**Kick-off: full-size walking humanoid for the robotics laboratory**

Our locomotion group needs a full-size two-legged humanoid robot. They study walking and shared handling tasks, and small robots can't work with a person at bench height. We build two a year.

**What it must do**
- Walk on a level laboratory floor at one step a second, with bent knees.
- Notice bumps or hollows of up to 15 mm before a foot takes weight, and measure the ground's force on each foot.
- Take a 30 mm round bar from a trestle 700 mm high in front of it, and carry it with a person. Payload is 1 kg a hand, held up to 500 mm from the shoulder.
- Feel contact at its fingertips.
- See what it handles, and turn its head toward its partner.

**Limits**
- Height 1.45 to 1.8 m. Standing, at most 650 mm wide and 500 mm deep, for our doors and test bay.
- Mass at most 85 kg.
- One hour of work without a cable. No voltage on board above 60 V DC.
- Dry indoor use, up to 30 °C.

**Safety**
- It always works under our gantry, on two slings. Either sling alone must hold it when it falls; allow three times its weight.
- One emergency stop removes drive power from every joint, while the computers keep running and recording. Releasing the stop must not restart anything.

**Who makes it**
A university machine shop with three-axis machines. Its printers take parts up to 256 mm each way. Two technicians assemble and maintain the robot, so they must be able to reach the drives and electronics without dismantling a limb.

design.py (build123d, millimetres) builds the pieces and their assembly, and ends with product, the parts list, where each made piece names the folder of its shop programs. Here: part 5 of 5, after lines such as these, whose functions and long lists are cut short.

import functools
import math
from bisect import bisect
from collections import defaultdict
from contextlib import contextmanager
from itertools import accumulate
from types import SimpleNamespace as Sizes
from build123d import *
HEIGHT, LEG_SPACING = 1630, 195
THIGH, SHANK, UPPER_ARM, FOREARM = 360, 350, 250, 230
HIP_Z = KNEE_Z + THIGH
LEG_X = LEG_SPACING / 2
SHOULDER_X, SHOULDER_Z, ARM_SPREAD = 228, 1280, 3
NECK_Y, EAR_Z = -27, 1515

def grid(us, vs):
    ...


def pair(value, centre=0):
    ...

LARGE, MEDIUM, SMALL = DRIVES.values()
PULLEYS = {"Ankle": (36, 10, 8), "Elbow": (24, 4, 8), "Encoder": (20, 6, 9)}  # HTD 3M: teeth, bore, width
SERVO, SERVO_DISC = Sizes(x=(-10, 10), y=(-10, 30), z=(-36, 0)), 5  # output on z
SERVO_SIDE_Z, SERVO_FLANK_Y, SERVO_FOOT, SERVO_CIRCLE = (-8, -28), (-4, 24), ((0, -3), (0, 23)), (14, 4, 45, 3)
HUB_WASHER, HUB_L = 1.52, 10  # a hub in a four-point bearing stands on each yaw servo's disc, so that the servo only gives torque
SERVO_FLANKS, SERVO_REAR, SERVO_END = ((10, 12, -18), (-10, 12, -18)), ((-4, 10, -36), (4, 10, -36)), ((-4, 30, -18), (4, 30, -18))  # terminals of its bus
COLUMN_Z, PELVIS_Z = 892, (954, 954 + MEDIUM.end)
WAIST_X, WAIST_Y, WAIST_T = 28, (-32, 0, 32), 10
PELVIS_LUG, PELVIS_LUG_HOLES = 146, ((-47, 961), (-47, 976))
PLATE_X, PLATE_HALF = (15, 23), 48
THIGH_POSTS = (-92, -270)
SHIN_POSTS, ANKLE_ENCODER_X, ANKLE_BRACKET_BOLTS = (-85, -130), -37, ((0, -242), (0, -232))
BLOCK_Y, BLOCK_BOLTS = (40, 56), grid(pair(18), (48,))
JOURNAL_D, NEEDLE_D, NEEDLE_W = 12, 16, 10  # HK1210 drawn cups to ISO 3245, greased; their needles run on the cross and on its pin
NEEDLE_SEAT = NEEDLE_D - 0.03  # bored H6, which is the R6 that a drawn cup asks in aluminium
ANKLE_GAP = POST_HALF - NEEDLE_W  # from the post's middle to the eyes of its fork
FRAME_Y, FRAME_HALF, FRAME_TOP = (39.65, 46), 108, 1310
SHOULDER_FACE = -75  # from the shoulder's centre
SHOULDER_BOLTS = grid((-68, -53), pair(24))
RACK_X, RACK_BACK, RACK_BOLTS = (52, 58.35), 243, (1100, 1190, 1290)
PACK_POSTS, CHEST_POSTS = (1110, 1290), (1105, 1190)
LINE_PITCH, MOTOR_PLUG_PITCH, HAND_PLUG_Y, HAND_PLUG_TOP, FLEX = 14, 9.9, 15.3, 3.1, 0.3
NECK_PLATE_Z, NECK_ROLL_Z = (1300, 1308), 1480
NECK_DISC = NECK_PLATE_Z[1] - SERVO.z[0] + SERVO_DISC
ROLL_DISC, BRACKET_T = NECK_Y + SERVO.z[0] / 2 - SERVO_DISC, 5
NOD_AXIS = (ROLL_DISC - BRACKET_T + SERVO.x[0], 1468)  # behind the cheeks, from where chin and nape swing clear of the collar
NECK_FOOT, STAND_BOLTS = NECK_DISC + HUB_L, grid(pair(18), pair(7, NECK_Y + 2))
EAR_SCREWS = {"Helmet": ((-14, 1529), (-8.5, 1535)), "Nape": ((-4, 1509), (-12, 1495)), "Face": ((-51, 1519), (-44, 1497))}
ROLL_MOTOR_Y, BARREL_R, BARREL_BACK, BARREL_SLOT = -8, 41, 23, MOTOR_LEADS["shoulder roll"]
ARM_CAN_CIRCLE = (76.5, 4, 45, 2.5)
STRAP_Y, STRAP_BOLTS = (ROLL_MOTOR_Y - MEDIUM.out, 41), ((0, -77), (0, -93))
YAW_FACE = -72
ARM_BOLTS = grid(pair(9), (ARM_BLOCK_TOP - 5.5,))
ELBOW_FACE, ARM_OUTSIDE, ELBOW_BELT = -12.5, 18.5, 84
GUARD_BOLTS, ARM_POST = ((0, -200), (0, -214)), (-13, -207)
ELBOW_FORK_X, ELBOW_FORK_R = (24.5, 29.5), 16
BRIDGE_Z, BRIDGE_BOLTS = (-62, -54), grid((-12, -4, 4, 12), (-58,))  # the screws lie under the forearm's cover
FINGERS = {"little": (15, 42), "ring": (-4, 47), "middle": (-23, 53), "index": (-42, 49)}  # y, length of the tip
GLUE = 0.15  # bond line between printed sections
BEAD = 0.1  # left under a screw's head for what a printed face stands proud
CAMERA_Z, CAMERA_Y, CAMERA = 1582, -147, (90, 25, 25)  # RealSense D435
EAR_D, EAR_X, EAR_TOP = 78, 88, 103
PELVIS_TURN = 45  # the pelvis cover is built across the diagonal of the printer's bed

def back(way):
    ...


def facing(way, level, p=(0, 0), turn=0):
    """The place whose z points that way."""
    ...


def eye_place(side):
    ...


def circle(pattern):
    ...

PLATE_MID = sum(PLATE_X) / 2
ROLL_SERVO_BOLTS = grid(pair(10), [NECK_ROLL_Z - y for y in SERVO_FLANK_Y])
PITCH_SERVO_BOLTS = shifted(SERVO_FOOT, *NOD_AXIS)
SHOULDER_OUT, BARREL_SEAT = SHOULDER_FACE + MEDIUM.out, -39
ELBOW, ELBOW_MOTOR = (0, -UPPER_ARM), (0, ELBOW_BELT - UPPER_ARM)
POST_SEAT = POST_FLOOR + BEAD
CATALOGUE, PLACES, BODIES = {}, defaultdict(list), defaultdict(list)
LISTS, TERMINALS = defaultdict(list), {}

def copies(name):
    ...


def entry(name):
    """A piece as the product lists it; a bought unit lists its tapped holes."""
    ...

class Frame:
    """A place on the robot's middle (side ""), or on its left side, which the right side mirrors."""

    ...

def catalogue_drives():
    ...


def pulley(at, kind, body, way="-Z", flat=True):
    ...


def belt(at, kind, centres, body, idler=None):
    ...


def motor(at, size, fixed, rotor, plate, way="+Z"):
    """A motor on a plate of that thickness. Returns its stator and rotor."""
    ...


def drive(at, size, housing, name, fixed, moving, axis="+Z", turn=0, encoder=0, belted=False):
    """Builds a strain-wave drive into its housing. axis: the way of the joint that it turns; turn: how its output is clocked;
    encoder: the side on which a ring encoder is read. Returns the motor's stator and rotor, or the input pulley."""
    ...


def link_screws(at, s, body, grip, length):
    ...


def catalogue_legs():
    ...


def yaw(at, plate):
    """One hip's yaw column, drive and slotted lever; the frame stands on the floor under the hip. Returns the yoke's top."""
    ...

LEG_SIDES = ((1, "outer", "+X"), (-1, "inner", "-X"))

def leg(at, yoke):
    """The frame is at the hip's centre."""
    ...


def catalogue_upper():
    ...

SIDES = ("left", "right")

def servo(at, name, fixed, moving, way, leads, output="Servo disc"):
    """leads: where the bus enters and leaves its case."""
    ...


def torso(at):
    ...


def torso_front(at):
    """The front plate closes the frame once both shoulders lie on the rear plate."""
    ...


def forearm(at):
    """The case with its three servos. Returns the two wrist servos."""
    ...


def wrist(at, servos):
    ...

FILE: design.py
def arm(at):
    """The frame is at the shoulder's centre."""
    hung = at * Rot(0, -ARM_SPREAD, 0)
    elbow = hung * Pos(0, 0, -UPPER_ARM)
    with at.group("arm", "-X", travel=120):
        pitch, roll, turn = at * facing("+X", SHOULDER_FACE), at * facing("-Y", ROLL_MOTOR_Y), hung * facing("-Z", YAW_FACE)
        at.driven("shoulder pitch", drive(pitch, "medium", at.put("Shoulder housing", "torso"), "shoulder pitch", "torso", "shoulder", encoder=1), 17, 30, 10)
        barrel = at.put("Shoulder barrel", "shoulder", "-X")
        link_screws(pitch, MEDIUM, "shoulder", BARREL_SEAT - SHOULDER_OUT, 14)
        at.driven("shoulder roll", drive(roll, "medium", barrel, "shoulder roll", "shoulder", "arm yoke", turn=ARM_SPREAD, encoder=1), 17, 30, 10)
        can = at.put("Arm motor can", "shoulder", "-Y", facing("+Y", BARREL_BACK))
        at.screws(2.5, 10, "shoulder", "-Y", BARREL_BACK + 3, circle(ARM_CAN_CIRCLE))
        hung.put("Front strap", "arm yoke", "+Y")
        link_screws(roll * Rot(0, 0, ARM_SPREAD), MEDIUM, "arm yoke", 6, 14)
        with hung.group("rear strap", "-Y"):
            hung.bearing("6804", "arm yoke", "shoulder", "+Y", STRAP_Y[1], housing=hung.put("Rear strap", "arm yoke"), journal=can)
        with hung.group("yaw drive", "+Z"):
            at.driven("shoulder yaw", drive(turn, "small", hung.put("Arm yaw housing", "arm yoke"), "shoulder yaw", "arm yoke", "upper arm", encoder=-1), 7.7, 15, 8)
            hung.put("Arm block", "upper arm", "+Z")
            link_screws(turn, SMALL, "upper arm", 7, 12)
        hung.screws(5, 14, "arm yoke", "+Y", STRAP_Y[0] - 6, STRAP_BOLTS, "ISO10642")
        hung.screws(5, 14, "arm yoke", "-Y", STRAP_Y[1] + 5, STRAP_BOLTS, "ISO10642")
        with hung.group("upper arm", "+Z"):
            gear, face = elbow * facing("+X", ELBOW_FACE), hung * facing("-X", ELBOW_FACE + SMALL.plate, ELBOW_MOTOR, 180)
            wheel = drive(gear, "small", hung.put("Upper arm", "upper arm"), "elbow", "upper arm", "elbow", encoder=1, belted=True)
            at.driven("elbow", motor(face, "small", "upper arm", "elbow motor", SMALL.plate), 7.7, 20, 6)
            driver = pulley(face * Pos(0, 0, SMALL.plate + 0.5), "Elbow", "elbow motor")
            face.joint("elbow motor", "upper arm", "elbow motor", "-Z")
            at.couple("elbow motor", "elbow rotor", [wheel, driver], belt=belt(gear * Pos(0, 0, -0.5 - PULLEYS["Elbow"][2]), "Elbow", ELBOW_BELT, "upper arm"))
            guard = hung.put("Belt guard", "upper arm", "+X")
            hung.screws(3, 16, "upper arm", "+X", 3.7 - ELBOW_FORK_X[0], GUARD_BOLTS)
        for way, y in (("+Y", -24), ("-Y", 24)):
            hung.screws(4, 12, "upper arm", way, y, ARM_BOLTS)
        hung.put("Arm cover", "upper arm", [(2, 0, 0), (0, 0, -200)])
        hung.screws(3, 10, "upper arm", "-X", ARM_OUTSIDE + POST_SEAT, [ARM_POST])
        elbow.put("Outer elbow fork", "elbow", [(8, 0, 0), (0, 0, -60)])
        link_screws(gear, SMALL, "elbow", ELBOW_FORK_X[1] - 3.5 - ELBOW_FACE - SMALL.out, 12)
        with elbow.group("inner fork", "+X"):
            elbow.bearing("6800", "elbow", "upper arm", "+X", -ELBOW_FORK_X[1], housing=elbow.put("Inner elbow fork", "elbow"), shaft=guard)
        with elbow.group("forearm", "+Z"):
            servos = forearm(elbow)
        for way, x in (("-X", ELBOW_FORK_X[1]), ("+X", -ELBOW_FORK_X[1])):
            elbow.screws(3, 12, "elbow", way, x, BRIDGE_BOLTS, "ISO10642")
        wrist(elbow, servos)
    at.screws(4, 14, "torso", "-Y", FRAME_Y[1], SHOULDER_BOLTS)
    at.joint("shoulder pitch", "torso", "shoulder", "+X", (SHOULDER_FACE + MEDIUM.floor, 0, 0), range=[-110, 80])
    at.joint("shoulder roll", "shoulder", "arm yoke", "-Y", (0, ROLL_MOTOR_Y - MEDIUM.floor, 0), range=[0, 90 - ARM_SPREAD])
    turn.joint("shoulder yaw", "arm yoke", "upper arm", "+Z", (0, 0, SMALL.floor), range=[-60, 60])
    gear.joint("elbow", "upper arm", "elbow", "+Z", (0, 0, SMALL.floor), range=[-90, 0])
    LISTS["tools"].append({"on": BODIES[at.name("hand")][0], "at": elbow.point((-30, -13, -FOREARM - 75)), "payload_kg": 1})


def shin_cover(at):
    at.put("Shin cover", "shank", "+Z")
    at.screws(3, 8, "shank", "-Y", 20 + POST_SEAT, grid((0,), SHIN_POSTS))


def thigh_covers(at):
    for side, _, out in LEG_SIDES:
        seated = at * Pos(0, -side * BEAD / 2, 0)
        if side > 0:
            with seated.group("thigh cover", back(out)):
                seated.put("Hip wing", "thigh", "-Z", glue=seated.put("Outer thigh cover", "thigh"))
        else:
            seated.put("Inner thigh cover", "thigh", back(out))
        at.screws(3, 8, "thigh", "-Y", PLATE_HALF + POST_SEAT, grid((side * PLATE_MID,), THIGH_POSTS))


def torso_covers(at):
    """Each cover is glued up from its printed sections, and then screwed to the frame."""
    left, right = (Frame(side) for side in SIDES)
    with at.group("chest", "+Y", travel=260):
        plate = at.put("Breast plate", "torso")
        for side in (left, right):
            low = side.put("Lower chest cover", "torso", "-X", glue=plate)
            side.put("Upper chest cover", "torso", "-X", glue=[plate, low])
    with at.group("pack", "-Y", travel=260):
        low = left.put("Lower pack cover", "torso")
        high = left.put("Upper pack cover", "torso", "-Z", glue=low)
        other = right.put("Lower pack cover", "torso", "-X", glue=low)
        right.put("Upper pack cover", "torso", "-X", glue=[other, high])
    at.put("Collar", "torso", "-Z", Pos(0, 0, GLUE), glue=plate)
    at.put("Pelvis cover", "torso", "+Y", Rot(0, 0, -PELVIS_TURN))
    for side in (left, right):
        side.screws(3, 10, "torso", "-X", FRAME_HALF + POST_SEAT, grid((-sum(FRAME_Y) / 2,), CHEST_POSTS), sunk=48)
        side.screws(3, 10, "torso", "-Y", RACK_BACK + POST_SEAT, grid((sum(RACK_X) / 2,), PACK_POSTS))
        side.screws(3, 10, "torso", "-X", PELVIS_LUG + POST_SEAT, PELVIS_LUG_HOLES)


def head(at):
    neck = at * Pos(0, NECK_Y, 0)
    neck.put("Neck post", "neck", "-Z")
    neck.screws(3, 18, "neck", "-Z", NECK_FOOT + 4.8, circle(SERVO_CIRCLE))
    roll = neck * facing("-Y", SERVO.z[0] / 2, (0, NECK_ROLL_Z), 180)
    at.driven("neck roll", servo(roll, "neck roll", "neck", "neck bracket", "-Z", SERVO_REAR), 1.2, 2, 3.5)
    for way, x in (("-X", 15), ("+X", -15)):
        neck.screws(3, 10, "neck", way, x, ROLL_SERVO_BOLTS)
    at.put("Neck bracket", "neck bracket", "+Y")
    roll.screws(3, 8, "neck bracket", "-Z", SERVO_DISC + BRACKET_T, circle(SERVO_CIRCLE), "ISO10642")
    pitch = at * facing("+X", -SERVO.z[0] / 2, NOD_AXIS)
    at.driven("neck pitch", servo(pitch, "neck pitch", "neck bracket", "head", "-Z", SERVO_END), 1.2, 2, 3.5)
    at.screws(3, 8, "neck bracket", "+X", SERVO.z[0] / 2 - 4, PITCH_SERVO_BOLTS)
    frame = at.put("Head frame", "head", "-Z")
    pitch.screws(3, 10, "head", "-Z", SERVO_DISC + 7, circle(SERVO_CIRCLE))
    with at.group("face", "+Y"):
        face = at.put("Face", "head")
        for side in (1, -1):
            eye = at * eye_place(side)
            bezel = eye.put("Eye ring", "head", "-Z", glue=face)
            eye.put("Eye light", "head", "-Z", Pos(0, 0, -11), glue=bezel)
            eye.put("Eye lens", "head", "-Z", glue=bezel)
            for ending, x in (("", -1.5), (" on", 1.5)):
                eye.terminal(f"{SIDES[side < 0]} eye{ending}", "head", (x, 0, -11))
    with at.group("helmet", (0, -0.45, -0.89), travel=120):
        at.put("Camera", "head", "-Y", glue=at.put("Helmet", "head"))
    at.terminal("camera", "head", (30, CAMERA_Y + CAMERA[1], CAMERA_Z))
    at.put("Nape", "head", "-Y")
    for out, side in (("+X", 1), ("-X", -1)):
        at.screws(2.9, 16, "head", back(out), side * (EAR_X + BEAD), [p for points in EAR_SCREWS.values() for p in points], "TAPPING")
        at.put("Ear", "head", back(out), facing(out, side * EAR_X, (NECK_Y, EAR_Z)), snap=frame)
    neck.joint("neck yaw", "torso", "neck", "+Z", (0, 0, NECK_DISC + HUB_L / 2), range=[-90, 90])
    roll.joint("neck roll", "neck", "neck bracket", "+Z", range=[-30, 30])
    pitch.joint("neck pitch", "neck bracket", "head", "+Z", range=[-30, 20])


# ================================================================ Cables
# Rails
#   40 V, 100 A  battery, 46.2 V when full (own protection board, thermistor and fuse), switched on by the key and charged through the panel socket.
#   40 V drives  through the 150 A contactor to a fuse block for each rack: a 25 A fuse and a lead of 6 for each large driver, 20 A for the chain of five small ones.
#                The shunt regulator (25 A, set to 48 V) hangs on the left block and takes the braking current.
#   40 V, 20 A   the battery's auxiliary outlet to the power board: 10 A to each converter, 2 A to the stop loop.
#   stop loop    stop button, then the key's start contact or the contactor's own holding contact, then its coil. Pressing the button cuts all twenty drivers
#                and drops the servo relay; releasing it starts nothing until the key is turned to start. The logic stays on and reads the state.
#   19 V, 15 A   converter to the computer, whose USB ports give 5 V to the camera and the eyes.
#   12 V, 25 A   converter to the CAN board: 3 A for the logic (1 A each to the controller and to the leg and rack lines),
#                and through the servo relay 5 A each to the two arm lines (4.5 A) and the neck line (3.5 A).
# Loads
#   hip roll, hip pitch, knee and both ankle motors: one large driver each (30 A peak), on a cable of 7 with the phases, Hall sensors and motor encoder.
#   hip yaw, shoulder pitch, roll and yaw, elbow: one small driver each (30 A peak), on a cable of 6 or 5. A ring encoder's read head joins its motor's cable.
#   seven CAN lines. Rack line: ten drivers, from plug to plug. Leg line: yaw, roll, knee, ankle and heel encoder, force sensor, ground probes.
#   Arm line: three wrist servos, hand board. Neck line: three neck servos.
#   hand board: a bridge and an encoder input for each of six gearmotors, and five fingertip sensors. Controller: CAN board by a ribbon, inertial unit, computer by Ethernet.
#   The joints have no brakes. The large and medium motors carry their fans on the rotor.
# Every cable has all the cores of its load, out and back, in one sheath or ribbon.
# A row is: from, to, diameter or thickness, and the points on its way, each run of them after the body that it is tied to.
# Points in square brackets are not tied: they are the service loop that hangs free across a joint. Each loop is longer than its joint's whole range asks:
#   hip yaw 110, hip roll and pitch 160 to 180, knee 140, ankle 110, shoulder pitch 180 to 205, shoulder roll 110 to 145, elbow 100, neck yaw 80, head 130 to 190.
SIDE_CABLES = (
    # Supply
    ("contactor outlet", "fuse block", 12),
    # Legs
    ("hip roll driver", "hip roll motor", 7, "torso", (41, 94, 1037), (51, 89, 975), [(37, 91, 883)], "hip yoke", (43, 106, 867)),
    ("hip pitch driver on", "hip pitch motor", 7, "torso", (27, 88, 1046), (40, 51, 967), [(28, 43, 888)], "hip yoke", (40, 34, 874), (66, 20, 867),
     [(93, 7, 846), (93, 2, 831)]),
    ("knee driver", "knee crank motor", 7, "torso", (61, 125, 1068), (32, 91, 1038), (31, 91, 1022), (30, 52, 959), [(27, 11, 895)], "hip yoke", (42, 18, 871),
     [(48, 65, 852), (26, 76, 830)], "thigh", (13, 23, 761), (19, 56, 713), (35, 53, 691)),
    ("inner ankle driver", "inner ankle motor", 7, "torso", (99, 169, 1144), (86, 155, 1098), (58, 130, 1086), (10, 90, 1067), (21, 55, 1008), (23, 50, 964),
     [(17, 43, 936), (28, -1, 888)], "hip yoke", (40, 1, 877), [(54, 41, 850), (6, 29, 795)], "thigh", (13, 7, 752), (20, 59, 700), (57, 57, 680), (60, 44, 570)),
    ("outer ankle driver", "outer ankle motor", 7, "torso", (96, 112, 1140), (92, 117, 1102), (62, 117, 1086), (49, 105, 1076), (53, 76, 977), "hip yoke", (64, 73, 893),
     (86, 66, 889), (114, 67, 871), (127, 72, 869), [(161, 91, 805)], "thigh", (137, 32, 768), (139, 52, 698)),
    ("hip yaw driver", "yaw crank motor", 6, "torso", (13, 111, 1071), (17, 92, 1040), (52, 94, 953)),
    ("leg line", "yaw encoder", 4, "torso", (113, 14, 1216), (121, 28, 1057), (119, 26, 1026), (97, 25, 1021)),
    ("yaw encoder on", "roll encoder", 4, "torso", (55, -65, 977), "hip yoke", (45, -45, 875)),
    ("roll encoder on", "knee encoder", 4, "hip yoke", (137, -52, 845), [(166, -83, 809)], "thigh", (140, -32, 775), (140, -51, 685), (132, 11, 656)),
    ("knee encoder on", "ankle encoder", 4, "thigh", (127, 47, 548), (133, 47, 482), "shank", (133, 35, 347), (125, 24, 338), (104, 26, 311), (74, 11, 200), (72, 8, 186),
     (61, 12, 174)),
    ("ankle encoder on", "heel encoder", 3, "shank", (51, 10, 124), [(29, 42, 73)], "foot", (65, 39, 64), (70, 58, 68)),
    ("heel encoder on", "force sensor", 3, "foot", (68, 59, 26)),
    ("force sensor on", "inner probes", 2.5, "foot", (40, 11, 23), (37, -3, 24)),
    ("force sensor branch", "outer probes", 2.5, "foot", (154, 12, 21), (159, -9, 23)),
    ("hip pitch read head", "hip pitch motor", FLEX, "hip gimbal", (132, 0, 818.5), (122, 1, 826), (96.5, -4.5, 825.5)),
    # Arms
    ("shoulder roll driver on", "shoulder roll motor", 6, "torso", (90, -3, 1350), [(162, -23, 1326), (181, 4, 1324), (202, 13, 1332), (224, 6, 1327)]),
    ("elbow driver", "elbow motor", 5, "torso", (13, 93, 1293), (84, 21, 1350), [(140, -29, 1314), (168, -5, 1336), (181, 19, 1323)], "shoulder", (219, 28, 1323),
     [(267, 34, 1287)], "arm yoke", (250, 38, 1238), (254, 26, 1206), [(265, 23, 1174)], "upper arm", (247, 3, 1154)),
    ("shoulder yaw driver", "shoulder yaw motor", 5, "torso", (8, 88, 1304), (10, 83, 1313), (88, 33, 1330), [(147, -17, 1339), (180, 31, 1319), (192, 32, 1313)], "shoulder",
     (215, 32, 1317), [(248, 38, 1311), (261, 38, 1254)], "arm yoke", (255, 35, 1247), (251, 17, 1221)),
    ("arm line", "wrist yaw servo on", 4, "torso", (80, 31, 1297), (86, 34, 1315), [(202, -8, 1324)], "shoulder", (226, 23, 1324), [(272, 41, 1303)], "arm yoke",
     (245, 39, 1224), (251, 31, 1195), [(273, -18, 1147)], "upper arm", (258, -18, 1119), (260, -23, 1092), (247, -26, 1074), [(239, -31, 1021)], "elbow", (246, -19, 982),
     [(244, -30, 957)]),
    ("shoulder pitch driver on", "shoulder pitch motor", 6, "torso", (17, 95, 1338), (108, 32, 1339)),
    ("wrist yaw servo", "long servo", 3, "forearm", (220, 18, 911), (221, 3, 888)),
    ("long servo on", "short servo on", 2.5, "forearm", (223, 0, 867)),
    ("shoulder pitch read head", "shoulder pitch motor", FLEX, "torso", (181.5, -1, 1322.5)),
    ("shoulder roll read head", "shoulder roll motor", FLEX, "shoulder", (229, -37.5, 1318), (226.5, -36.5, 1325.5)),
    ("shoulder yaw read head", "shoulder yaw motor", FLEX, "arm yoke", (255, 21, 1183.5), (254.5, 17.5, 1211)),
    ("elbow read head", "elbow motor", FLEX, "upper arm", (256.5, 0, 1132.5), (254, 1, 1137.5), (232.5, 0.5, 1136.5)),
    # Racks
    ("hip pitch fuse", "hip pitch supply on", 6, "torso", (79, 78, 1083), (69, 82, 1078), (16, 135, 1121)),
    ("hip yaw fuse", "hip yaw supply on", 6, "torso", (108, 114, 1093), (12, 198, 1123)),
    ("hip roll fuse", "hip roll supply top", 6, "torso", (100, 124, 1109)),
    ("knee fuse", "knee supply top", 6, "torso", (101, 205, 1103)),
    ("inner ankle fuse", "inner ankle supply top", 6, "torso", (92, 93, 1166), (90, 105, 1173), (103, 196, 1230)),
    ("outer ankle fuse", "outer ankle supply top", 6, "torso", (98, 130, 1232)),
    ("hip yaw supply", "shoulder yaw supply", 6, "torso", (19, 173, 1203)),
    ("shoulder yaw supply on", "elbow supply on", 6, "torso", (16, 192, 1283)),
    ("elbow supply", "shoulder roll supply", 6),
    ("shoulder roll supply on", "shoulder pitch supply on", 6, "torso", (9, 119, 1260), (3, 112, 1280), (7, 114, 1297)),
    ("rack line", "outer ankle supply on", 3, "torso", (47, 19, 1240), (75, 41, 1266)),
    ("outer ankle supply", "hip roll supply on", 3, "torso", (89, 138, 1184)),
    ("hip roll supply", "knee supply", 3, "torso", (91, 203, 1096)),
    ("knee supply on", "inner ankle supply", 3),
    ("inner ankle supply on", "shoulder pitch supply", 3, "torso", (63, 189, 1354), (45, 176, 1348)),
    ("hip yaw supply top", "hip pitch supply top", 3, "torso", (6, 169, 1168)),
    # Hands
    ("short servo", "hand bus", 0.5, "forearm", (224.5, -4.5, 845.5), (250.5, -11, 811), [(266, -15, 790)], "hand", (258.5, -13.5, 778), (259, -13.5, 768), (261, -13.5, 745)),
    ("index motor", "index bridge", 0.5, "hand", (254.5, -41.5, 773), (256.5, -40.5, 769)),
    ("middle motor", "middle bridge", 0.5, "hand", (254, -22.5, 773.5), (256.5, -21.5, 768.5)),
    ("ring motor", "ring bridge", 0.5, "hand", (254, -4.5, 773.5), (256.5, -5.5, 768.5)),
    ("little motor", "little bridge", 0.5, "hand", (252.5, 16, 775), (254, 17, 773.5)),
    ("thumb root motor", "thumb root bridge", 0.5, "hand", (236.5, 21, 783.5), (254.5, 14, 773.5), (257, 12, 767.5)),
    ("thumb motor", "thumb bridge", 0.5, "thumb root", (213, -60, 778), [(222, -62, 786)], "hand", (232, -53, 782.5), (254.5, -47.5, 782), (256, -36.5, 767),
     (257.5, -31.5, 767.5)),
    ("thumb sensor", "fingertips", FLEX, "thumb", (176, -75.5, 685), (173, -77.5, 686), (172, -80, 693), [(162, -83, 712)], "thumb root", (171.5, -86, 724),
     (209.5, -70.5, 756), [(215.5, -67.5, 753.5), (222, -62.5, 761)], "hand", (231.5, -53, 752), (247.5, -53, 741), (258.5, -47.5, 714), (258.5, -45.5, 712.5),
     (258, -41.5, 722.5), (258.5, -38, 725.5), (258.5, -31, 726)),
)
MIDDLE_CABLES = (
    # Supply
    ("battery top", "contactor top", 12, "torso", (11, 95, 1170)),
    ("left shunt fuse", "shunt", 6, "torso", (114, 42, 1193), (96, 30, 1235)),
    ("battery auxiliary top", "battery in", 6),
    ("19 V converter out", "19 V converter", 5, "torso", (-39, 67, 1328), (-59, 58, 1331), (-71, 61, 1262), (-66, 65, 1236)),
    ("12 V converter out", "12 V converter", 5, "torso", (26, 71, 1305), (57, 58, 1330), (66, 56, 1327), (67, 63, 1237)),
    ("19 V", "computer supply top", 5, "torso", (-98, 43, 1279), (-64, -69, 1277)),
    ("12 V", "12 V in", 6, "torso", (78, 53, 1267), (55, 16, 1288)),
    ("battery service top", "charging socket", 5, "torso", (18, 82, 1237), (10, 120, 1269), (6, 126, 1271), (-26, 180, 1306)),
    ("battery service on", "key switch", 3, "torso", (17, 65, 1195), (19, 79, 1216), (18, 118, 1249), (19, 138, 1259), (35, 194, 1318)),
    ("stop loop", "stop button", 3, "torso", (15, 164, 1303), (10, 190, 1313)),
    ("start loop", "key switch on", 3, "torso", (22, 144, 1323), (33, 169, 1325)),
    ("coil out", "coil top", 3, "torso", (-8, 72, 1253), (-1, 101, 1149)),
    ("coil", "stop in", 3, "torso", (-21, 75, 1233), (-32, 60, 1332), (-42, 29, 1300)),
    # Signals
    ("ribbon", "controller lines top", 1.2, "torso", (45, -29, 1309), (36, -46, 1312), (6, -114, 1257)),
    ("computer network top", "controller network top", 4, "torso", (-36, -105, 1273), (-38, -115, 1212)),
    ("controller sensor top", "inertial unit top", 3, "torso", (44, -120, 1177), (50, -110, 1062), (4, -25, 1016), (-3, -13, 1011)),
    ("neck line", "neck yaw servo", 3, "torso", (27, 9, 1271), (45, 2, 1300), (42, 3, 1307)),
    ("neck yaw servo on", "neck roll servo on", 3, "torso", (-12, -4, 1343), (-3, -2, 1353), [(-6, 6, 1387)], "neck", (4, -19, 1424), (-4, -5, 1466)),
    ("neck roll servo", "neck pitch servo on", 3, "neck", (4, -6, 1487)),
    ("computer camera top", "camera", 4, "torso", (27, -33, 1323), (26, -14, 1336), (10, -3, 1350), [(8, -1, 1387)], "neck", (3, -28, 1416), (10, -49, 1436),
     [(32, -73, 1456), (40, -99, 1571)]),
    ("computer eyes top", "left eye", 2.5, "torso", (25, -14, 1341), (13, -1, 1348), (-3, 0, 1350), [(-8, -1, 1388)], "neck", (-5, -30, 1414), (-6, -46, 1440),
     [(-2, -91, 1453), (18, -103, 1493)]),
    ("left eye on", "right eye", 2.5, "head", (34, -119, 1508)),
)


def harness(at, rows):
    for start, end, d, *way in rows:
        stops = []
        for item in way:
            if isinstance(item, str):
                tied_to = item
            else:
                stops += [(tied_to, at.point(p)) for p in (item if isinstance(item, list) else [item])]
        at.cable(start, end, d, stops)


def build():
    catalogue_drives()
    catalogue_legs()
    catalogue_upper()
    middle = Frame()
    torso(middle)
    with middle.group("pelvis", "+Z"):
        plate = middle.put("Pelvis plate", "torso")
        yokes = [yaw(Frame(side, Pos(LEG_X, 0, 0)), plate) for side in SIDES]
    middle.screws(5, 25, "torso", "+Z", PELVIS_Z[0] + 12, grid(pair(WAIST_X), WAIST_Y))
    for side, yoke in zip(SIDES, yokes):
        leg(Frame(side, Pos(LEG_X, 0, HIP_Z)), yoke)
    for side in SIDES:
        arm(Frame(side, Pos(SHOULDER_X, 0, SHOULDER_Z)))
    torso_front(middle)
    torso_covers(middle)
    head(middle)
    harness(middle, MIDDLE_CABLES)
    for side in SIDES:
        harness(Frame(side), SIDE_CABLES)


def pose(**angles):
    names = {joint["name"] for joint in LISTS["joints"]}
    wanted = {key.replace("_", " "): angle for key, angle in angles.items()}
    return {name: angle for key, angle in wanted.items() for name in (key, f"left {key}", f"right {key}") if name in names}


def grip(curl):
    return {**dict.fromkeys(FINGERS, curl), "thumb": curl / 3}


def needle_seats():
    """The bores that give the drawn cups their size and roundness."""
    in_post, in_block = [[x, 0, -SHANK] for x in pair(ANKLE_GAP + NEEDLE_W / 2)], [[0, BLOCK_Y[0] + NEEDLE_W / 2, 0]]
    return {name: {"features": [{"at": at, "d": NEEDLE_SEAT, "size": "H6"} for at in bores]}
            for name, bores in (("Shin post", in_post), ("Shin post right", in_post), ("Toe block", in_block), ("Heel block", in_block))}


def describe():
    return {
        "name": "SURENA V humanoid robot",
        "yearly": 2,
        "balances": True,
        "pieces": {name: entry(name) for name in PLACES},
        "bodies": dict(BODIES),
        **{key: LISTS[key] for key in ("joins", "joints", "loops", "couples", "stops", "springs", "drives", "tools", "cables", "order")},
        "show": [
            {"move": pose(hip_pitch=-15, knee=30, ankle_pitch=-15, shoulder_pitch=-25, shoulder_roll=14, elbow=-62, wrist_yaw=40, neck_pitch=18, **grip(-15)), "seconds": 1.3},
            {"move": pose(shoulder_yaw=12, wrist_pitch=10, wrist_roll=-8, thumb_root=10, **grip(50)), "seconds": 0.9},
            {"move": pose(left_hip_roll=-5, right_hip_roll=5, left_ankle_roll=5, right_ankle_roll=-5, shoulder_pitch=-45, elbow=-48, neck_pitch=0, neck_yaw=35, neck_roll=8), "seconds": 1},
            {"move": pose(right_hip_pitch=-35, right_knee=62, right_ankle_pitch=-27, right_hip_yaw=10, neck_yaw=-30, neck_roll=-8), "seconds": 0.9},
            {"move": pose(right_hip_pitch=-15, right_knee=30, right_ankle_pitch=-15, right_hip_yaw=0, hip_roll=0, ankle_roll=0, neck_yaw=0, neck_roll=0), "seconds": 0.9},
            {"move": pose(hip_pitch=0, knee=0, ankle_pitch=0, shoulder_pitch=0, shoulder_roll=0, shoulder_yaw=0, elbow=0, wrist_yaw=0, wrist_pitch=0, wrist_roll=0, thumb_root=0, **grip(0)), "seconds": 1.2}],
        "spec": {"size": [560, None, HEIGHT], "grams": 73000, "volts": 40},
        "tolerances": needle_seats(),
    }


if __name__ == "__main__":
    build()
    assembly = Compound(children=[
        *copies("Torso base"),  # Torso base
        *copies("Waist post"),  # Waist post
        *copies("Cap screw M5x16"),  # Cap screw M5x16
        *copies("Magnetic encoder"),  # Magnetic encoder
        *copies("Cap screw M3x25"),  # Cap screw M3x25
        *copies("Inertial unit"),  # Inertial unit
        *copies("Cap screw M3x6"),  # Cap screw M3x6
        *copies("Plug 8"),  # Plug 8
        *copies("Battery"),  # Battery
        *copies("Rear plate"),  # Rear plate
        *copies("Neck plate"),  # Neck plate
        *copies("Servo"),  # Servo
        *copies("Servo disc"),  # Servo disc
        *copies("Cap screw M3x8"),  # Cap screw M3x8
        *copies("Neck stand"),  # Neck stand
        *copies("Cap screw M4x16"),  # Cap screw M4x16
        *copies("Hub washer"),  # Hub washer
        *copies("Small output bearing inner"),  # Small output bearing inner
        *copies("Small output bearing outer"),  # Small output bearing outer
        *copies("Yaw hub"),  # Yaw hub
        *copies("Board spacer"),  # Board spacer
        *copies("Power board"),  # Power board
        *copies("Cap screw M3x12"),  # Cap screw M3x12
        *copies("Contactor"),  # Contactor
        *copies("Plug 32"),  # Plug 32
        *copies("Plug 12"),  # Plug 12
        *copies("Converter"),  # Converter
        *copies("Plug 26"),  # Plug 26
        *copies("Rack"),  # Rack
        *copies("Large driver"),  # Large driver
        *copies("Small driver"),  # Small driver
        *copies("Plug 18"),  # Plug 18
        *copies("Fuse block"),  # Fuse block
        *copies("Countersunk screw M4x16"),  # Countersunk screw M4x16
        *copies("CAN board"),  # CAN board
        *copies("Stop plate"),  # Stop plate
        *copies("Stop button"),  # Stop button
        *copies("Ring nut M22"),  # Ring nut M22
        *copies("Key switch"),  # Key switch
        *copies("Ring nut M19"),  # Ring nut M19
        *copies("Charging socket"),  # Charging socket
        *copies("Ring nut M16"),  # Ring nut M16
        *copies("Cap screw M3x10"),  # Cap screw M3x10
        *copies("Pelvis plate"),  # Pelvis plate
        *copies("Medium output bearing inner"),  # Medium output bearing inner
        *copies("Medium output bearing outer"),  # Medium output bearing outer
        *copies("Medium output flange"),  # Medium output flange
        *copies("Medium retainer"),  # Medium retainer
        *copies("Medium clamp disc"),  # Medium clamp disc
        *copies("Medium flexspline"),  # Medium flexspline
        *copies("Cap screw M4x12"),  # Cap screw M4x12
        *copies("Medium circular spline"),  # Medium circular spline
        *copies("Medium motor flange"),  # Medium motor flange
        *copies("Medium stator"),  # Medium stator
        *copies("Medium rotor"),  # Medium rotor
        *copies("Countersunk screw M4x12"),  # Countersunk screw M4x12
        *copies("Medium wave generator"),  # Medium wave generator
        *copies("Set screw M3x4"),  # Set screw M3x4
        *copies("Yaw column"),  # Yaw column
        *copies("Dowel 5x20"),  # Dowel 5x20
        *copies("Diamond pin 5x20"),  # Diamond pin 5x20
        *copies("Cap screw M5x30"),  # Cap screw M5x30
        *copies("Cap screw M5x25"),  # Cap screw M5x25
        *copies("Yaw crank"),  # Yaw crank
        *copies("Cap screw M4x10"),  # Cap screw M4x10
        *copies("Dowel 10x16"),  # Dowel 10x16
        *copies("Yaw slider"),  # Yaw slider
        *copies("Bearing 6910 inner"),  # Bearing 6910 inner
        *copies("Bearing 6910 outer"),  # Bearing 6910 outer
        *copies("Yaw shaft"),  # Yaw shaft
        *copies("Yaw spacer"),  # Yaw spacer
        *copies("Yaw lever"),  # Yaw lever
        *copies("Countersunk screw M5x16"),  # Countersunk screw M5x16
        *copies("Encoder magnet"),  # Encoder magnet
        *copies("Yoke top"),  # Yoke top
        *copies("Roll housing"),  # Roll housing
        *copies("Large output bearing inner"),  # Large output bearing inner
        *copies("Large output bearing outer"),  # Large output bearing outer
        *copies("Large output flange"),  # Large output flange
        *copies("Large retainer"),  # Large retainer
        *copies("Large clamp disc"),  # Large clamp disc
        *copies("Large flexspline"),  # Large flexspline
        *copies("Cap screw M5x14"),  # Cap screw M5x14
        *copies("Large circular spline"),  # Large circular spline
        *copies("Large motor flange"),  # Large motor flange
        *copies("Large stator"),  # Large stator
        *copies("Large rotor"),  # Large rotor
        *copies("Countersunk screw M5x12"),  # Countersunk screw M5x12
        *copies("Large wave generator"),  # Large wave generator
        *copies("Cap screw M3x30"),  # Cap screw M3x30
        *copies("Hip gimbal"),  # Hip gimbal
        *copies("Cap screw M5x35"),  # Cap screw M5x35
        *copies("Roll pin"),  # Roll pin
        *copies("Large encoder ring"),  # Large encoder ring
        *copies("Encoder read head"),  # Encoder read head
        *copies("Hip motor can"),  # Hip motor can
        *copies("Pitch spacer"),  # Pitch spacer
        *copies("Outer hip cheek"),  # Outer hip cheek
        *copies("Hip cap"),  # Hip cap
        *copies("Knee housing"),  # Knee housing
        *copies("Knee crank"),  # Knee crank
        *copies("Cap screw M5x20"),  # Cap screw M5x20
        *copies("Crank pin"),  # Crank pin
        *copies("Countersunk screw M5x20"),  # Countersunk screw M5x20
        *copies("Ankle pulley"),  # Ankle pulley
        *copies("Thigh brace"),  # Thigh brace
        *copies("Thigh plate"),  # Thigh plate
        *copies("Bearing 6902 inner"),  # Bearing 6902 inner
        *copies("Bearing 6902 outer"),  # Bearing 6902 outer
        *copies("Cap screw M3x20"),  # Cap screw M3x20
        *copies("Thigh deck"),  # Thigh deck
        *copies("Knee deck"),  # Knee deck
        *copies("Dowel 4x16"),  # Dowel 4x16
        *copies("Diamond pin 4x16"),  # Diamond pin 4x16
        *copies("Inner hip cheek"),  # Inner hip cheek
        *copies("Bearing 6808 inner"),  # Bearing 6808 inner
        *copies("Bearing 6808 outer"),  # Bearing 6808 outer
        *copies("Shin deck"),  # Shin deck
        *copies("Shin post"),  # Shin post
        *copies("Countersunk screw M6x20"),  # Countersunk screw M6x20
        *copies("Ankle housing"),  # Ankle housing
        *copies("Bearing 688 inner"),  # Bearing 688 inner
        *copies("Bearing 688 outer"),  # Bearing 688 outer
        *copies("Large input cover"),  # Large input cover
        *copies("Bearing 6800 inner"),  # Bearing 6800 inner
        *copies("Bearing 6800 outer"),  # Bearing 6800 outer
        *copies("Large input shaft"),  # Large input shaft
        *copies("Ankle crank"),  # Ankle crank
        *copies("Cap screw M5x12"),  # Cap screw M5x12
        *copies("Shin fork"),  # Shin fork
        *copies("Knee pin"),  # Knee pin
        *copies("Ankle needle bearing"),  # Ankle needle bearing
        *copies("Ankle housing right"),  # Ankle housing right
        *copies("Ankle thrust washer"),  # Ankle thrust washer
        *copies("Shin cover"),  # Shin cover
        *copies("Knee cheek"),  # Knee cheek
        *copies("Bearing 6805 inner"),  # Bearing 6805 inner
        *copies("Bearing 6805 outer"),  # Bearing 6805 outer
        *copies("Ball stud"),  # Ball stud
        *copies("Ball socket"),  # Ball socket
        *copies("Lock nut M8"),  # Lock nut M8
        *copies("Ankle rod"),  # Ankle rod
        *copies("Rod end"),  # Rod end
        *copies("Rod end ball"),  # Rod end ball
        *copies("Ankle belt"),  # Ankle belt
        *copies("Belt tensioner"),  # Belt tensioner
        *copies("Dowel 6x22"),  # Dowel 6x22
        *copies("Bearing 626 inner"),  # Bearing 626 inner
        *copies("Bearing 626 outer"),  # Bearing 626 outer
        *copies("Knee link"),  # Knee link
        *copies("Knee link bush"),  # Knee link bush
        *copies("Dowel 10x14"),  # Dowel 10x14
        *copies("Dowel 10x60"),  # Dowel 10x60
        *copies("Foot plate"),  # Foot plate
        *copies("Force sensor"),  # Force sensor
        *copies("Probe block"),  # Probe block
        *copies("Probe sensor"),  # Probe sensor
        *copies("Dowel 3x16"),  # Dowel 3x16
        *copies("Probe spring"),  # Probe spring
        *copies("Probe spring right"),  # Probe spring right
        *copies("Ground probe"),  # Ground probe
        *copies("Probe screw"),  # Probe screw
        *copies("Sole"),  # Sole
        *copies("Ankle base"),  # Ankle base
        *copies("Ankle cross"),  # Ankle cross
        *copies("Heel block"),  # Heel block
        *copies("Toe block"),  # Toe block
        *copies("Ankle pin"),  # Ankle pin
        *copies("Cap screw M8x30"),  # Cap screw M8x30
        *copies("Encoder pulley"),  # Encoder pulley
        *copies("Encoder bracket"),  # Encoder bracket
        *copies("Shaft encoder"),  # Shaft encoder
        *copies("Encoder spindle"),  # Encoder spindle
        *copies("Encoder belt"),  # Encoder belt
        *copies("Outer thigh cover"),  # Outer thigh cover
        *copies("Hip wing"),  # Hip wing
        *copies("Inner thigh cover"),  # Inner thigh cover
        *copies("Yoke front"),  # Yoke front
        *copies("Hip gimbal right"),  # Hip gimbal right
        *copies("Knee housing right"),  # Knee housing right
        *copies("Thigh plate right"),  # Thigh plate right
        *copies("Thigh deck right"),  # Thigh deck right
        *copies("Shin post right"),  # Shin post right
        *copies("Shin cover right"),  # Shin cover right
        *copies("Outer thigh cover right"),  # Outer thigh cover right
        *copies("Hip wing right"),  # Hip wing right
        *copies("Inner thigh cover right"),  # Inner thigh cover right
        *copies("Shoulder housing"),  # Shoulder housing
        *copies("Medium encoder ring"),  # Medium encoder ring
        *copies("Shoulder barrel"),  # Shoulder barrel
        *copies("Cap screw M4x14"),  # Cap screw M4x14
        *copies("Arm motor can"),  # Arm motor can
        *copies("Cap screw M2.5x10"),  # Cap screw M2.5x10
        *copies("Front strap"),  # Front strap
        *copies("Rear strap"),  # Rear strap
        *copies("Bearing 6804 inner"),  # Bearing 6804 inner
        *copies("Bearing 6804 outer"),  # Bearing 6804 outer
        *copies("Arm yaw housing"),  # Arm yaw housing
        *copies("Small output flange"),  # Small output flange
        *copies("Small encoder ring"),  # Small encoder ring
        *copies("Small retainer"),  # Small retainer
        *copies("Small clamp disc"),  # Small clamp disc
        *copies("Small flexspline"),  # Small flexspline
        *copies("Small circular spline"),  # Small circular spline
        *copies("Small motor flange"),  # Small motor flange
        *copies("Small stator"),  # Small stator
        *copies("Small rotor"),  # Small rotor
        *copies("Countersunk screw M3x8"),  # Countersunk screw M3x8
        *copies("Small wave generator"),  # Small wave generator
        *copies("Arm block"),  # Arm block
        *copies("Countersunk screw M5x14"),  # Countersunk screw M5x14
        *copies("Countersunk screw M4x14"),  # Countersunk screw M4x14
        *copies("Upper arm"),  # Upper arm
        *copies("Bearing 683 inner"),  # Bearing 683 inner
        *copies("Bearing 683 outer"),  # Bearing 683 outer
        *copies("Small input cover"),  # Small input cover
        *copies("Bearing 684 inner"),  # Bearing 684 inner
        *copies("Bearing 684 outer"),  # Bearing 684 outer
        *copies("Small input shaft"),  # Small input shaft
        *copies("Elbow pulley"),  # Elbow pulley
        *copies("Elbow belt"),  # Elbow belt
        *copies("Belt guard"),  # Belt guard
        *copies("Cap screw M3x16"),  # Cap screw M3x16
        *copies("Arm cover"),  # Arm cover
        *copies("Outer elbow fork"),  # Outer elbow fork
        *copies("Inner elbow fork"),  # Inner elbow fork
        *copies("Servo shelf"),  # Servo shelf
        *copies("Case top"),  # Case top
        *copies("Forearm bridge"),  # Forearm bridge
        *copies("Cap screw M3x18"),  # Cap screw M3x18
        *copies("Case side"),  # Case side
        *copies("Servo spline"),  # Servo spline
        *copies("Horn"),  # Horn
        *copies("Wrist fork"),  # Wrist fork
        *copies("Countersunk screw M3x12"),  # Countersunk screw M3x12
        *copies("Wrist cross"),  # Wrist cross
        *copies("Dowel 3x20"),  # Dowel 3x20
        *copies("Forearm cover"),  # Forearm cover
        *copies("Palm"),  # Palm
        *copies("Little fingertip"),  # Little fingertip
        *copies("Pressure sensor"),  # Pressure sensor
        *copies("Finger pad"),  # Finger pad
        *copies("Coupler link"),  # Coupler link
        *copies("Dowel 2x6"),  # Dowel 2x6
        *copies("Phalanx"),  # Phalanx
        *copies("Dowel 2x12"),  # Dowel 2x12
        *copies("Push link"),  # Push link
        *copies("Lead nut"),  # Lead nut
        *copies("Dowel 2x8"),  # Dowel 2x8
        *copies("Gearmotor"),  # Gearmotor
        *copies("Lead screw"),  # Lead screw
        *copies("Ring fingertip"),  # Ring fingertip
        *copies("Middle fingertip"),  # Middle fingertip
        *copies("Index fingertip"),  # Index fingertip
        *copies("Knuckle pin"),  # Knuckle pin
        *copies("Anchor pin"),  # Anchor pin
        *copies("Thumb housing"),  # Thumb housing
        *copies("Thumb tip"),  # Thumb tip
        *copies("Thumb pad"),  # Thumb pad
        *copies("Dowel 3x18"),  # Dowel 3x18
        *copies("Hand board"),  # Hand board
        *copies("Tapping screw 2.2x6.5"),  # Tapping screw 2.2x6.5
        *copies("Hand cover"),  # Hand cover
        *copies("Hand plate"),  # Hand plate
        *copies("Tapping screw 2.9x13"),  # Tapping screw 2.9x13
        *copies("Dowel 3x8"),  # Dowel 3x8
        *copies("Dowel 3x12"),  # Dowel 3x12
        *copies("Ball spacer"),  # Ball spacer
        *copies("Ball link"),  # Ball link
        *copies("Link ball"),  # Link ball
        *copies("Link rod M3x64"),  # Link rod M3x64
        *copies("Cap screw M2x16"),  # Cap screw M2x16
        *copies("Cap screw M2x12"),  # Cap screw M2x12
        *copies("Link rod M3x47"),  # Link rod M3x47
        *copies("Cap screw M2x10"),  # Cap screw M2x10
        *copies("Shoulder barrel right"),  # Shoulder barrel right
        *copies("Arm cover right"),  # Arm cover right
        *copies("Forearm cover right"),  # Forearm cover right
        *copies("Palm right"),  # Palm right
        *copies("Thumb housing right"),  # Thumb housing right
        *copies("Hand plate right"),  # Hand plate right
        *copies("Front plate"),  # Front plate
        *copies("Shunt regulator"),  # Shunt regulator
        *copies("Computer"),  # Computer
        *copies("Rail"),  # Rail
        *copies("Controller"),  # Controller
        *copies("Breast plate"),  # Breast plate
        *copies("Lower chest cover"),  # Lower chest cover
        *copies("Upper chest cover"),  # Upper chest cover
        *copies("Lower chest cover right"),  # Lower chest cover right
        *copies("Upper chest cover right"),  # Upper chest cover right
        *copies("Lower pack cover"),  # Lower pack cover
        *copies("Upper pack cover"),  # Upper pack cover
        *copies("Lower pack cover right"),  # Lower pack cover right
        *copies("Upper pack cover right"),  # Upper pack cover right
        *copies("Collar"),  # Collar
        *copies("Pelvis cover"),  # Pelvis cover
        *copies("Neck post"),  # Neck post
        *copies("Neck bracket"),  # Neck bracket
        *copies("Head frame"),  # Head frame
        *copies("Face"),  # Face
        *copies("Eye ring"),  # Eye ring
        *copies("Eye light"),  # Eye light
        *copies("Eye lens"),  # Eye lens
        *copies("Helmet"),  # Helmet
        *copies("Camera"),  # Camera
        *copies("Nape"),  # Nape
        *copies("Tapping screw 2.9x16"),  # Tapping screw 2.9x16
        *copies("Ear"),  # Ear
    ])
    product = describe()
